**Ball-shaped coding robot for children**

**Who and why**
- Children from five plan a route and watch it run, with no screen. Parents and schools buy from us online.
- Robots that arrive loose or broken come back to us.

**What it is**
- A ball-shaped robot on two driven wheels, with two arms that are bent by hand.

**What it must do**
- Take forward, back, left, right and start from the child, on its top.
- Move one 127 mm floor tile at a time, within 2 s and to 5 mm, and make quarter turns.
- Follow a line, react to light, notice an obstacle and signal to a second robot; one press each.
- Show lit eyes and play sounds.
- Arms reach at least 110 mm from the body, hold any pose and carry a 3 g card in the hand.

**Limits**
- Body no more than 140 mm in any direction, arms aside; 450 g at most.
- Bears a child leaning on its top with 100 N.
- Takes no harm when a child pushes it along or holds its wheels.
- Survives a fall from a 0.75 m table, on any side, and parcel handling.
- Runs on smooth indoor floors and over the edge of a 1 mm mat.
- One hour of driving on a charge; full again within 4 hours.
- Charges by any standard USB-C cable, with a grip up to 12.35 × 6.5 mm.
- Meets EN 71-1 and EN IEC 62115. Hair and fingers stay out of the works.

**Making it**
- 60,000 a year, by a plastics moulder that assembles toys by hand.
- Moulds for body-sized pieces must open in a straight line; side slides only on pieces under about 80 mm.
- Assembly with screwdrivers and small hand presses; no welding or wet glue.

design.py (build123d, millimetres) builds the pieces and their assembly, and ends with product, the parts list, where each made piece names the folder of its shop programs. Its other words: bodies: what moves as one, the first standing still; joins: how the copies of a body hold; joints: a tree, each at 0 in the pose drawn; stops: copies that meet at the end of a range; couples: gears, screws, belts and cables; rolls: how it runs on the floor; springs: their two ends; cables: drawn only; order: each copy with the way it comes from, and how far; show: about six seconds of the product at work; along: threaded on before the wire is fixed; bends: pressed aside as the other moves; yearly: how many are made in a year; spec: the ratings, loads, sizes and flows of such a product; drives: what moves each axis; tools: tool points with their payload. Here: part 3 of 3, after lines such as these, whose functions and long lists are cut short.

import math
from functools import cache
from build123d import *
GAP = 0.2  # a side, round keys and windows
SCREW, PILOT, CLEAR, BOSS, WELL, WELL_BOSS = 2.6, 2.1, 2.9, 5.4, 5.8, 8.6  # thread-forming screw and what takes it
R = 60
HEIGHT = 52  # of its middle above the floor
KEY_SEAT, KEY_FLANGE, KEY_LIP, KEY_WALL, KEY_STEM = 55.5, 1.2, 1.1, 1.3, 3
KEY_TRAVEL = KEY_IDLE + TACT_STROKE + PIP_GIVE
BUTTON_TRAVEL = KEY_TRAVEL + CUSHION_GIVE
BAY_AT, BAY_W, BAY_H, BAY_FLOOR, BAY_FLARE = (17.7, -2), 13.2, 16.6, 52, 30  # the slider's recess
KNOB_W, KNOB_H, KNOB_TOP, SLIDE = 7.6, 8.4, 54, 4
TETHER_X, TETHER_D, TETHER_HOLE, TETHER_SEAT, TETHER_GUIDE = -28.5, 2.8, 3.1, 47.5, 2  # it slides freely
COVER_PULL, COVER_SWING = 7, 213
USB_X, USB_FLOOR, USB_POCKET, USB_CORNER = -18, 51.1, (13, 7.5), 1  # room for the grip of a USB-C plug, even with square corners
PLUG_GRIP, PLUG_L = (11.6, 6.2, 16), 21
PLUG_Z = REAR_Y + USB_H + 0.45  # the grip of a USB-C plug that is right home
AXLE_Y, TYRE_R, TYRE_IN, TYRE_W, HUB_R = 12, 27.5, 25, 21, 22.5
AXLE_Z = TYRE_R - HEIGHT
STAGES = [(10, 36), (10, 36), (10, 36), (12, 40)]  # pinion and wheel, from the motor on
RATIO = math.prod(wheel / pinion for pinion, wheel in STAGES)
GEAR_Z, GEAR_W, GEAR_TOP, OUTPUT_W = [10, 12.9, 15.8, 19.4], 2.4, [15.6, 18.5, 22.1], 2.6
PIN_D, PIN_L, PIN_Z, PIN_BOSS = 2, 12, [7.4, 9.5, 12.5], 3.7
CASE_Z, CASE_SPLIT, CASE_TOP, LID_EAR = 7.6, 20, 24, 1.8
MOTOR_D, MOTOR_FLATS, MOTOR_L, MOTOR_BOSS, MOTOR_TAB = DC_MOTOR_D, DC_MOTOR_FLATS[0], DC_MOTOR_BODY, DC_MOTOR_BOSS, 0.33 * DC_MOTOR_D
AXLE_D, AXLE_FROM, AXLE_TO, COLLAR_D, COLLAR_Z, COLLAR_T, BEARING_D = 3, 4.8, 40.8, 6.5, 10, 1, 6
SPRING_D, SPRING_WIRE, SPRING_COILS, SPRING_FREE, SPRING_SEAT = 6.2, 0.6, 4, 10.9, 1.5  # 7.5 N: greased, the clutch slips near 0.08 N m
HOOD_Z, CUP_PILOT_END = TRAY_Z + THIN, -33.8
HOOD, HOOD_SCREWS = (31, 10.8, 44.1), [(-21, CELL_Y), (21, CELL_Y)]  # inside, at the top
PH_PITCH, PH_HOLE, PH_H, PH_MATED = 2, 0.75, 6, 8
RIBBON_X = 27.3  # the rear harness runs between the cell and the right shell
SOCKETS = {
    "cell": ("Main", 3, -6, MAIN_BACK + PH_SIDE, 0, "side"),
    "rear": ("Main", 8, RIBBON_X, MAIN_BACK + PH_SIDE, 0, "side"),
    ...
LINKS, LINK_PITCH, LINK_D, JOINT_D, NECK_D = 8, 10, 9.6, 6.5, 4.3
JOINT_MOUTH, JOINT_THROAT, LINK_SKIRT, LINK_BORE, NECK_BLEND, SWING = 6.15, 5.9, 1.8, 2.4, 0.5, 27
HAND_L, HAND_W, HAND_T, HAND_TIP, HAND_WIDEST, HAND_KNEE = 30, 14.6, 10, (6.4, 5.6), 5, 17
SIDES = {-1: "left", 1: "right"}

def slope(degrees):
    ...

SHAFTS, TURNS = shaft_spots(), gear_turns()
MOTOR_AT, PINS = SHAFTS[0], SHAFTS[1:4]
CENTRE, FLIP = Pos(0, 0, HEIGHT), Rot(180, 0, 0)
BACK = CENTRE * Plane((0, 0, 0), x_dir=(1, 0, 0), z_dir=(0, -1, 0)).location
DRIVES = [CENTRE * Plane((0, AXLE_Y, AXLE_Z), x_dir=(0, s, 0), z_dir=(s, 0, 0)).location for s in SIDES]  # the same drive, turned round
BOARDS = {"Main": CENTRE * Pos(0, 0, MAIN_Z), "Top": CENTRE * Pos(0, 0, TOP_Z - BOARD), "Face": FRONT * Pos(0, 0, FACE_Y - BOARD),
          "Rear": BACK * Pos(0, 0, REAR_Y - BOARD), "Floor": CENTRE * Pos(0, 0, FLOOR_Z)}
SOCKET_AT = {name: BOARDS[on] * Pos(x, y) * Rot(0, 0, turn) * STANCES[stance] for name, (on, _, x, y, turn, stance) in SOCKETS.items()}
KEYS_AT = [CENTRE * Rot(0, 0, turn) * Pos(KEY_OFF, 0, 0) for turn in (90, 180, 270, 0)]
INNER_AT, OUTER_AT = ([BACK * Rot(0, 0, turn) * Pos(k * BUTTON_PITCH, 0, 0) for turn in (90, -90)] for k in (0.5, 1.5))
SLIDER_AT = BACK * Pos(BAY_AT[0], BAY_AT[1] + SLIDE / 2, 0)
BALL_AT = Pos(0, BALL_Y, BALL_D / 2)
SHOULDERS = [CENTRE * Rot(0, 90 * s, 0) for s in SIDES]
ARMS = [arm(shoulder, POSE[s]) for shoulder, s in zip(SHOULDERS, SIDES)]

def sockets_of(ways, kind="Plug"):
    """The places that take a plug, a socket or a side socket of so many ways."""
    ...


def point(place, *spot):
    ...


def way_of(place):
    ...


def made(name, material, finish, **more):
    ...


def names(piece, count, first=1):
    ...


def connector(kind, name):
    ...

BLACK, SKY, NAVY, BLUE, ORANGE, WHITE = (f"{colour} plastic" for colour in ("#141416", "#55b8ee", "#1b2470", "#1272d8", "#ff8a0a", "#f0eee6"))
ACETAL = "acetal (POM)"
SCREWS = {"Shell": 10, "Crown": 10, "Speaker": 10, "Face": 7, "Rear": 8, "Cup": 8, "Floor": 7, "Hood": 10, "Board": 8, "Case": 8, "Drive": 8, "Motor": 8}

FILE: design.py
MOTOR_NAME, SWITCH_NAME = "small brushed DC motor 130, 3.7 V, 13000 rpm, shaft with a flat, with suppression capacitor", "slide switch SPDT, 12.7 x 6.9, 4 mm travel, lever 4, 3 A"
SPEAKER_NAME = "small loudspeaker 28 x 5, 8 ohm, 1 W, with foam gasket"
pieces = {
    **made("Front shell", "ABS", BLACK), **made("Rear shell", "ABS", BLACK), **made("Cap", "PC", NAVY), **made("Strip", "ABS", SKY),
    **made("Direction key", "PC", "#1c46b8 plastic"), **made("Start key", "PC", "#5560b4 plastic"), **made("Light window", "PC", "#202028 clear"),
    **made("Top key mat", "silicone", "light grey rubber"), **made("Rear key mat", "silicone", "light grey rubber"),
    **made("Speaker holder", "ABS", WHITE), **made("Speaker baffle", "ABS", BLACK),
    **made("Eye window", "PC", "#1c1c24 clear"), **made("Eye mask", "ABS", BLACK), **made("Diffuser", "PC", "#c8d4ff plastic"),
    **made("Eye pad", "foam", "dark grey foam"), **made("Face shroud", "ABS", BLACK),
    **made("Inner button", "ABS", SKY), **made("Outer button", "ABS", SKY), **made("Slider", "ABS", BLACK), **made("Port cover", "TPE", "#1486e8 rubber"),
    **made("Chassis", "ABS", BLACK), **made("Ball cup", "ABS", BLACK), **made("Line shroud", "ABS", BLACK), **made("Cell hood", "ABS", WHITE),
    **made("Cell tray", "ABS", WHITE), **made("Cell pad", "foam", "dark grey foam"), **made("Cell cushion", "foam", "dark grey foam"),
    **made("Gear case", "ABS", BLACK), **made("Left gear lid", "ABS", BLACK), **made("Right gear lid", "ABS", BLACK), **made("Motor cap", "ABS", WHITE),
    **made("Pinion", ACETAL, WHITE), **made("First gear", "PA6", BLACK), **made("Second gear", ACETAL, WHITE), **made("Third gear", "PA6", WHITE),
    **made("Output gear", ACETAL, WHITE), **made("Clutch ring", "PA6", WHITE), **made("Clutch spring", "spring steel", "steel"),
    **made("Axle", "cold-heading steel C10C", "nickel"), **made("Hub", "PP", BLUE), **made("Tyre", "TPE", "#55b8ee rubber"),
    **made("Shoulder", ACETAL, ORANGE), **made("Hand", "PP", ORANGE),
    **made("Link", ACETAL, BLUE, flexible=True),  # its socket, 1.6 thick, and its hollow ball, 1 thick, spring on each other, which holds the pose
    **{name: piece for board in BOARDS for name, piece in made(f"{board} board", "FR4", "green").items()},
    **{f"{use} screw": {"bought": f"TAPPING {SCREW}x{length}", "finish": "blackened steel" if use == "Shell" else "zinc steel"} for use, length in SCREWS.items()},
    "Gear pin": {"bought": f"ISO2338 {PIN_D}x{PIN_L}"},
    "Motor": {"bought": MOTOR_NAME, "material": "steel", "finish": "zinc steel", "grams": 16.6},
    "Motor shaft": {"bought": MOTOR_NAME, "material": "steel", "finish": "steel", "grams": 0.27},
    "Encoder sensor": {"bought": "slotted photo interrupter EE-SX1042, 14 x 5 x 14.5, 5 mm slot, 0.5 mA out at 20 mA", "material": "PC", "finish": "black plastic", "grams": 0.8},
    "Light sensor": {"bought": "ambient light phototransistor TEPT4400, 3 mm", "material": "epoxy", "finish": "clear", "grams": 0.12},
    "Rear ball": {"bought": "acetal ball 14 mm", "material": ACETAL, "finish": WHITE, "grams": 2},
    "Cell": {"bought": "lithium pouch cell 803040, 3.7 V, 1 Ah, 8 x 30 x 42, with 3 A protection board and 10k thermistor", "material": "cell in aluminium foil", "finish": "aluminium", "grams": 20},
    "Speaker": {"bought": SPEAKER_NAME, "material": "zinc steel", "finish": "zinc steel", "grams": 5.2},
    "Speaker cone": {"bought": SPEAKER_NAME, "material": "paper or polyester film", "finish": "black", "grams": 0.16, "flexible": True},
    "Speaker gasket": {"bought": SPEAKER_NAME, "material": "foam", "finish": "dark grey foam", "grams": 0.02},
    "Speaker terminals": {"bought": SPEAKER_NAME, "material": "epoxy board with solder pads", "finish": "green", "grams": 0.03},
    "Infrared emitter": {"bought": "infrared emitter diode 5 mm, 940 nm, 100 mA", "material": "epoxy", "finish": "#30343c plastic", "grams": 0.3},
    "Infrared receiver": {"bought": "infrared photodiode 5 mm", "material": "epoxy", "finish": "#77777f plastic", "grams": 0.3},
    "Line emitter": {"bought": "infrared emitter diode 3 mm, 940 nm, 50 mA", "material": "epoxy", "finish": "#77777f plastic", "grams": 0.12},
    "Line receiver": {"bought": "infrared photodiode 3 mm", "material": "epoxy", "finish": "#30343c plastic", "grams": 0.12},
    "Power switch": {"bought": SWITCH_NAME, "material": "zinc steel", "finish": "zinc steel", "grams": 1.5},
    "Switch lever": {"bought": SWITCH_NAME, "material": "pom", "finish": "black plastic", "grams": 0.3},
    "USB socket": {"bought": "USB-C receptacle, upright, 10.5 high, 5 V 3 A", "material": "stainless steel 304", "finish": "nickel", "grams": 0.9},
    "Charging plug": {"bought": "USB-C plug, moulded on a 3 mm charging cable, 5 V 2 A", "material": "pvc", "finish": "#202022 plastic", "grams": 3},
    **{f"{kind} {ways}-way": {"bought": f"JST PH {part}, {ways}-way, 2 A", "material": "PA6", "finish": WHITE, "grams": round(0.07 * ways, 2)}
       for kind, part in (("Socket", "header"), ("Side socket", "side-entry header"), ("Plug", "crimp housing")) for ways in (2, 3, 4, 8) if sockets_of(ways, kind)},
}

# What moves
UP, DOWN, AHEAD, BEHIND = [0, 0, 1], [0, 0, -1], [0, 1, 0], [0, -1, 0]
SHAFT_NAMES, SHAFT_GEARS = ["motor", "first gear", "second gear", "third gear", "wheel"], ["Pinion", "First gear", "Second gear", "Third gear", "Output gear"]
bodies, joins, joints, stops, couples, drives, springs, bends = {"frame": ["Front shell-1"]}, [], [], [], [], [], [], []


def joint(name, kind, copies, at, axis, on="frame", **more):
    bodies[name] = copies
    joints.append({"name": name, "type": kind, "on": on, "moves": name, "at": at, "axis": axis, **more})


for n, (side, drive) in enumerate(zip(SIDES.values(), DRIVES), 1):
    turning = [["Motor shaft"], [], [], [], ["Axle", "Clutch spring", "Clutch ring", "Hub", "Tyre"]]
    for shaft, gear, others, spot in zip(SHAFT_NAMES, SHAFT_GEARS, turning, SHAFTS):
        joint(f"{side} {shaft}", "hinge", [f"{piece}-{n}" for piece in (*others, gear)], point(drive, *spot, CASE_SPLIT - 4), [-1, 0, 0])
    for k, (pinion, wheel) in reversed(list(enumerate(STAGES))):
        couples.append({"follows": f"{side} {SHAFT_NAMES[k]}", "drive": f"{side} {SHAFT_NAMES[k + 1]}", "ratio": -wheel / pinion,
                        "between": [f"{SHAFT_GEARS[k]}-{n}", f"{SHAFT_GEARS[k + 1]}-{n}"]})
    # The motor gives 0.7 mN m at its best point, and the four stages pass 65% of it; the clutch limits the peak, and the controller holds 45 of the 84 rpm.
    drives.append({"joint": f"{side} wheel", "by": [f"Motor-{n}", f"Motor shaft-{n}"], "rated": round(0.0007 * 0.65 * RATIO, 2), "peak": 0.08, "speed": 270})
    springs.append({"copy": f"Clutch spring-{n}", "from": [f"{side} wheel", point(drive, 0, 0, COLLAR_Z + COLLAR_T)], "to": [f"{side} wheel", point(drive, 0, 0, GEAR_Z[3] - SPRING_SEAT)]})
    joins += [[f"{a}-{n}", f"{b}-{n}", "press"] for a, b in (("Pinion", "Motor shaft"), ("Clutch ring", "Axle"), ("Hub", "Axle"), ("Tyre", "Hub"))]
    joins += [[pin, f"Gear case-{n}", "press"] for pin in names("Gear pin", 3, 3 * n - 2)]
joint("rear ball", "ball", ["Rear ball-1"], point(BALL_AT), UP, slack=True)

KEYS = [*zip(("forward key", "left key", "back key", "right key"), names("Direction key", 4), KEYS_AT), ("start key", "Start key-1", CENTRE),
        *zip(("light button", "obstacle button"), names("Inner button", 2), INNER_AT), *zip(("line button", "talk button"), names("Outer button", 2), OUTER_AT)]
for name, key, place in KEYS:  # no key stays down: its dome holds it out on its flange. The ranges are a finger's
    mat, guide, travel = ("Top key mat-1", "Strip-1", KEY_TRAVEL) if "key" in name else ("Rear key mat-1", "Rear shell-1", BUTTON_TRAVEL)
    joint(name, "slide", [key], point(place, 0, 0, KEY_SEAT), way_of(place * FLIP), range=[0, travel], holds_by=[key, mat])
    stops += [{"joint": name, "at": 0, "between": [key, guide]}, {"joint": name, "at": travel, "between": [key, mat]}]
    if "key" in name:  # a top key bends its dome aside; a rear button squeezes its column as well
        bends.append([mat, key])
joint("power", "slide", ["Slider-1", "Switch lever-1"], point(SLIDER_AT, 0, 0, BAY_FLOOR), DOWN, range=[0, SLIDE], holds_by=["Switch lever-1", "Power switch-1"])
stops += [{"joint": "power", "at": end, "between": ["Switch lever-1", "Power switch-1"]} for end in (0, SLIDE)]
joint("charging plug", "slide", ["Charging plug-1"], point(BACK, USB_X, 0, USB_FLOOR), BEHIND, range=[0, 25], loose=True)  # the socket's springs hold it
# The cover's ring holds it shut and the bead on its tether open; it swivels all round, of which the range is the way to its seat
joint("port cover", "turn-slide", ["Port cover-1"], point(BACK, TETHER_X, 0, R - 10), AHEAD, holds_by=["Port cover-1", "Rear shell-1"],
      range={"slide": [0, COVER_PULL], "turn": [0, COVER_SWING]}, after={"charging plug": 25, "port cover.turn": COVER_SWING})


def swing(inner, place):
    """How far a ball joint bends from its pose, about two axes square to its link, until the socket's rim meets the neck."""
    # A wrist goes some 15 degrees further toward the notches in its rim
    stem, link = inner.z_axis.direction, place.z_axis.direction
    tilt = link.cross(min((Vector(1, 0, 0), Vector(0, 1, 0), Vector(0, 0, 1)), key=lambda way: abs(way.dot(link)))).normalized()
    ranges = {}
    for name, about in (("tilt", tilt), ("lean", link.cross(tilt))):
        along, across = stem.dot(link), stem.dot(about.cross(link))
        middle, half = math.atan2(across, along), math.acos(math.cos(math.radians(SWING)) / math.hypot(along, across))
        ranges[name] = [round(math.degrees(middle + s * half), 1) for s in (-1, 1)]
    return ranges


ARM_JOINTS = ["shoulder", *[f"arm {k}" for k in range(1, LINKS)], "wrist"]
SWEEPING = {"left": 4, "right": 3}  # a full twist of so many joints from the shoulder swings the curled arm into the floor, so the robot is picked up for it
CHAINS = [[f"Shoulder-{n}", *names("Link", LINKS, LINKS * n - LINKS + 1), f"Hand-{n}"] for n in (1, 2)]
for side, chain, shoulder, places in zip(SIDES.values(), CHAINS, SHOULDERS, ARMS):
    on = "frame"
    for k, (name, inner, outer, stem, place) in enumerate(zip(ARM_JOINTS, chain, chain[1:], [shoulder, *places], places)):
        joint(f"{side} {name}", "ball", [outer], point(place), way_of(place), on, range=swing(stem, place), holds_by=[inner, outer], lifted=k < SWEEPING[side])
        on = f"{side} {name}"

LINE_SENSORS = names("Line emitter", 2) + names("Line receiver", 2)
joins += [["Cell pad-1", "Cell hood-1", "glue"], ["Cell cushion-1", "Cell tray-1", "glue"],
          ["Top key mat-1", "Top board-1", "press"], ["Rear key mat-1", "Rear board-1", "press"], ["Light sensor-1", "Top board-1", "solder"],
          *[[part, "Main board-1", "solder"] for part in names("Encoder sensor", 2)],
          *[[part, "Face board-1", "solder"] for part in ("Infrared emitter-1", "Infrared receiver-1")],
          *[[part, "Floor board-1", "solder"] for part in LINE_SENSORS],
          *[[part, "Rear board-1", "solder"] for part in ("Power switch-1", "USB socket-1")],
          *[[connector("Socket", name), f"{socket[0]} board-1", "solder"] for name, socket in SOCKETS.items()],
          *[[connector("Plug", name), connector("Socket", name), "press"] for name in SOCKETS]]  # a plug holds by its contacts and a friction catch


# Harnesses; their points count from the middle of the ball
def lead(d, colour, corners):
    """One wire through these corners, each of them rounded."""
    corners = [Vector(corner) + CENTRE.position for corner in corners]
    ways = [(b - a).normalized() for a, b in zip(corners, corners[1:])]
    stations = [(corners[0], ways[0])]
    for corner, before, after in zip(corners[1:], ways, ways[1:]):
        reach = max(BEND * d * slope(before.get_angle(after) / 2), 1)
        stations += [(corner - before * reach, before), (corner + after * reach, after)]
    stations.append((corners[-1], ways[-1]))
    return {"d": d, "finish": f"{colour} rubber", "through": [["frame", [round(v, 2) for v in at], [round(v, 3) for v in way]] for at, way in stations]}


def plug_end(name, out=0):
    """Where the wires enter a plug, or so far before it, and the step from one wire to the next."""
    place = CENTRE.inverse() * SOCKET_AT[name]
    return Vector(point(place, 0, 0, PH_MATED + out)), place.x_axis.direction * PH_PITCH


def harness(name, d, out, *path):
    """Wires side by side along a path of (point, step between wires); the last stretch, of length out, runs straight into a plug on the main board."""
    path, ways = [*path, plug_end(name, out), plug_end(name)], SOCKETS[name][1]
    return [lead(d, WIRE_COLOURS[k], [Vector(at) + Vector(step) * (k - (ways - 1) / 2) for at, step in path]) for k in range(ways)]


def before(name, out, z):
    """Over or under the point at which a harness turns into its plug."""
    at, step = plug_end(name, out)
    return (at.X, at.Y, z), step


def motor_leads(name, drive):
    """Each rises from a terminal of the motor, inside the wheel well's wall, and runs out under the main board and round its edge."""
    (turn, step), (end, _), wires = plug_end(name, 4), plug_end(name), []
    for colour, s, k in zip(WIRE_COLOURS, (1, -1), (-0.5, 0.5)):
        tab = Vector(point(CENTRE.inverse() * drive, MOTOR_AT[0], MOTOR_AT[1] + s * MOTOR_TAB + GAP, CASE_Z - MOTOR_L - 2.4))
        at, x = turn + step * k, math.copysign(MOTOR_LEAD[0], tab.X)
        aside = [(x, at.Y, AXLE_Z + MOTOR_AT[1])] * (s < 0)
        wires.append(lead(POWER_WIRE, colour, [tab, *aside, (x, at.Y, MOTOR_LEAD[1]), (at.X, at.Y, MOTOR_LEAD[1]), at, end + step * k]))
    return wires


SIGNAL_WIRE, POWER_WIRE, BEND = 0.9, 1.2, 3.1  # 28 and 26 AWG; radius in diameters
LOOP_Z, FACE_LOOP_Z, MOTOR_LEAD = 31, 33.5, (20.4, 12)  # heights of the loops over the main board; x and z of the motors' leads
WIRE_COLOURS = ["red", "black", "yellow", "white", "green", "blue", "orange", "grey"]
ROW, FACE_X, SPEAKER_X = Vector(PH_PITCH, 0, 0), plug_end("face board")[0].X, SOCKETS["speaker"][2]
# Rails: the cell gives 3.7 V, 3 A at most, through the main board's 2 A fuse to the slide switch on the rear board, and back as the switched rail.
#   Switched 3.7 V, 2 A: H-bridge DRV8847 (1 A a motor, limited to 0.75), and the system rail through a P-channel transistor.
#   5 V, 1.1 A, from the USB-C socket: charger TP4056 (0.5 A) on the rear board, which watches the cell's thermistor, and the system rail through a diode.
#   System, 3.7 or 4.6 V, 0.6 A: amplifier PAM8302 (0.3 A), eye lights and infrared emitter (0.2 A), both regulators. On the charger it is live whatever the switch
#     says, and takes nothing from the cell: the controller reads CHARGING and FULL, shows them with the eyes and sounds the full charge.
#   3.3 V, 0.03 A, from an AP2112: controller, sound memory, rear buttons.
#   3.3 V, 0.06 A, from a second AP2112 that the controller turns off, with bridge and amplifier, to sleep on 0.1 mA until a rear button wakes it: keys, light, line and infrared sensors, encoders.
# Each motor hangs on one bridge by its two leads; the speaker on the amplifier; each encoder, soldered to the main board, on an interrupt input; the top harness brings keys
# and light sensor, the rear one the buttons, the face one the infrared receiver and the floor one the line sensors to analogue inputs. The slide switch cuts the drives.
cables = [
    *harness("cell", POWER_WIRE, 9.5, ((0, -27.4, HOOD_Z + HOOD[2] + 0.1), ROW), ((0, -27.4, LOOP_Z), ROW), before("cell", 9.5, LOOP_Z)),
    *harness("rear", POWER_WIRE, 11, plug_end("rear board"), plug_end("rear board", 10),  # a bonded ribbon: it lets the rear shell stand 55 mm off, and folds to an S
             ((RIBBON_X, -13.5, -3), ROW), ((RIBBON_X, -13.5, 6), ROW), before("rear", 11, 6)),
    *harness("top", SIGNAL_WIRE, 9.5, plug_end("top board"), plug_end("top board", 3.4), before("top", 9.5, 29)),
    *harness("speaker", SIGNAL_WIRE, 9.5, ((19.6, 0, 29.4), (0, -2.7, 0)), ((SPEAKER_X, 0, 29.4), (2, -2, 0)), before("speaker", 9.5, 29.4)),
    *harness("face", SIGNAL_WIRE, FACE_LOOP_Z - plug_end("face")[0].Z, plug_end("face board"), plug_end("face board", 3.3), before("face board", 3.3, FACE_LOOP_Z),
             ((FACE_X, SOCKETS["face"][3], FACE_LOOP_Z), (-2, 2, 0))),  # all of it lies above the main board
    *harness("floor", SIGNAL_WIRE, LOOP_Z - plug_end("floor")[0].Z, plug_end("floor board"), plug_end("floor board", 5.4),
             *[((0, AXLE_Y, z), (-1.3, 0, 0)) for z in (-14, 20)], ((0, AXLE_Y, LOOP_Z), -ROW)),
    *[wire for side, drive in zip(SIDES.values(), DRIVES) for wire in motor_leads(f"{side} motor", drive)],
]
CHARGING_CABLE = [
    ((USB_X, -PLUG_Z - PLUG_L, HEIGHT), (0, -1, 0)), ((-23, -90, 44), (-0.4, -0.6, -0.7)), ((-41, -99, 22), (-0.7, 0, -0.7)),
    ((-72, -92, 2.5), (-0.9, 0.35, -0.2)), ((-90, -85, 1.5), (-0.9, 0.45, 0)), ((-120, -49, 1.5), (-0.4, 0.9, 0))]
cables.append({"d": 3, "finish": "black rubber", "through": [["charging plug", list(at), list(way)] for at, way in CHARGING_CABLE]})


# Order of assembly
def put(copies, way=None, travel=15):
    return {"put": [copies] if isinstance(copies, str) else copies, **({"from": way, "travel": travel} if way else {})}


def group(name, *steps):
    return {"group": name, "steps": list(steps)}


def sockets_on(board, kind):
    return [connector(kind, name) for name, socket in SOCKETS.items() if socket[0] == board]


def plug_in(name, travel=10):
    """Straight along the plug's own axis."""
    return put(connector("Plug", name), way_of(SOCKET_AT[name]), travel)


def drive_steps(n, side, drive):
    out, back = way_of(drive), way_of(drive * FLIP)
    return [
        group(f"{side} motor", put([f"Motor-{n}", f"Motor shaft-{n}"]), put(f"Pinion-{n}", out)),
        group(f"{side} wheel", put(f"Hub-{n}"), put(f"Tyre-{n}", out, 25)),
        group(f"{side} drive", put(f"Gear case-{n}"), put(names("Gear pin", 3, 3 * n - 2), out, 20), put(f"@{side} motor", back, 20),
              put(f"Motor cap-{n}", back, 25), put(names("Motor screw", 2, 2 * n - 1), back, 30),
              *[put(f"{piece}-{n}", out, 35) for piece in ("First gear", "Second gear", "Third gear", "Axle", "Clutch spring", "Output gear", "Clutch ring")],
              put(f"{side.capitalize()} gear lid-1", out, 35), put(names("Case screw", 3, 3 * n - 2), out, 35), put(f"@{side} wheel", out, 25)),
    ]


order = [
    *[step for n, (side, drive) in enumerate(zip(SIDES.values(), DRIVES), 1) for step in drive_steps(n, side, drive)],
    group("main board", put("Main board-1"), put(sockets_on("Main", "Socket"), UP), put(names("Encoder sensor", 2), DOWN)),
    group("floor board", put("Floor board-1"), put(LINE_SENSORS, DOWN), put(sockets_on("Floor", "Socket"), UP), put(sockets_on("Floor", "Plug"), UP)),
    group("top board", put("Top board-1"), put(sockets_on("Top", "Socket"), DOWN), put("Light sensor-1", UP), put("Top key mat-1", UP)),
    group("face board", put("Face board-1"), put(sockets_on("Face", "Socket"), BEHIND), put(["Infrared emitter-1", "Infrared receiver-1"], AHEAD)),

    group("rear board", put("Rear board-1"), put(sockets_on("Rear", "Socket"), AHEAD), put("USB socket-1", BEHIND), put(["Power switch-1", "Switch lever-1"], BEHIND),
          put("Rear key mat-1", BEHIND)),
    group("cell", put("Cell hood-1"), {"put": ["Cell pad-1"], "path": [[0, -2, 0], [0, 0, -45]]}, put("Cell-1", DOWN, 45)),
    group("chassis", put("Chassis-1"), put("Rear ball-1", DOWN), put("Ball cup-1", DOWN), put(names("Cup screw", 2), DOWN), put("Line shroud-1", DOWN),
          put("@floor board", UP), put(names("Floor screw", 2), UP),
          *[{"put": [f"@{side} drive"], "path": [[0, 0, 3], [70 * s, 0, 0]]} for s, side in SIDES.items()], put(names("Drive screw", 4), DOWN),
          put("Cell tray-1", UP, 55), put("Cell cushion-1", UP, 55), put("@cell", UP, 50), put(names("Hood screw", 2), UP, 55),
          put("@main board", UP, 20), put(names("Board screw", 4), UP), *[plug_in(name) for name in ("floor", "left motor", "right motor")]),
    group("crown", put("Strip-1"), put([*names("Direction key", 4), "Start key-1", "Light window-1"], DOWN, 30), put("Cap-1", DOWN, 30), put("@top board", DOWN, 30),
          put(names("Crown screw", 4), DOWN, 25), put("Speaker baffle-1", DOWN), put(["Speaker-1", "Speaker cone-1", "Speaker gasket-1", "Speaker terminals-1"], DOWN),
          put("Speaker holder-1", DOWN), put(names("Speaker screw", 2), DOWN), put(sockets_on("Top", "Plug"), DOWN)),
    group("back", put("Rear shell-1"), put("Port cover-1", BEHIND, 25), put([*names("Inner button", 2), *names("Outer button", 2), "Slider-1"], AHEAD, 75),
          put("@rear board", AHEAD, 75), put(names("Rear screw", 4), AHEAD, 60), put(sockets_on("Rear", "Plug"), AHEAD, 60)),
    # The front shell lies face down in a nest, so that what is laid into it stays there by its weight.
    put("Front shell-1"), *[put(piece, BEHIND, 70) for piece in ("Eye window-1", "Eye mask-1", "Diffuser-1", "Eye pad-1", "Face shroud-1", "@face board")],
    put(names("Face screw", 4), BEHIND, 60), put(sockets_on("Face", "Plug"), BEHIND, 60),
    put("@chassis", BEHIND, 60), plug_in("face"),  # through the opening for the crown
    {"put": ["@crown"], "path": [[0, -22, 0], [0, 0, 40]]}, put(names("Shoulder", 2), BEHIND, 20),
    *[plug_in(name) for name in ("top", "speaker", "cell")],  # straight into the main board's rear edge, through the open back
    plug_in("rear"),  # one arm holds the rear shell off on its ribbon, and the other plugs it
    put("@back", BEHIND, 70), put(names("Shell screw", 4), BEHIND, 45),
    *[put([chain[k + 1]], way_of(places[k]), 8) for chain, places in zip(CHAINS, ARMS) for k in range(LINKS + 1)],
    put("Charging plug-1", BEHIND),
]

STEP = 127  # one move
product = {
    "name": "A ball-shaped coding robot", "yearly": 60000, "pieces": pieces, "bodies": bodies, "joins": joins, "joints": joints, "stops": stops,
    "couples": couples, "drives": drives, "springs": springs, "bends": bends, "cables": cables, "order": order,
    "rolls": {"along": AHEAD, "wheels": [["left wheel", "Tyre-1"], ["right wheel", "Tyre-2"]]},
    "tools": [{"on": chain[-1], "at": point(places[-1], 0, 0, HAND_L - 5), "payload_kg": 0.003} for chain, places in zip(CHAINS, ARMS)],
    "show": [
        {"move": {"charging plug": 25}, "seconds": 0.4},
        {"move": {"port cover.turn": COVER_SWING}, "seconds": 0.5},
        {"move": {"port cover.slide": COVER_PULL}, "seconds": 0.2},
        {"move": {"left shoulder.lean": -30, "left arm 2.lean": -20, "left wrist.tilt": 15, "right shoulder.tilt": 20, "right arm 2.lean": 30, "right wrist.lean": 15}, "seconds": 1},
        {"move": {"forward key": KEY_TRAVEL}, "light": True, "seconds": 0.2},
        {"move": {"forward key": 0, "back key": KEY_TRAVEL}, "seconds": 0.2},
        {"move": {"back key": 0, "start key": KEY_TRAVEL}, "seconds": 0.2},
        {"move": {"start key": 0, "roll": STEP}, "seconds": 1.6},
        {"move": {"roll": 0}, "seconds": 1.6},
    ],
    "spec": {"grams": 400, "volts": 3.7,
             "loads": [{"on": "Strip-1", "newtons": 100, "way": DOWN}]},  # a child leans on it
}
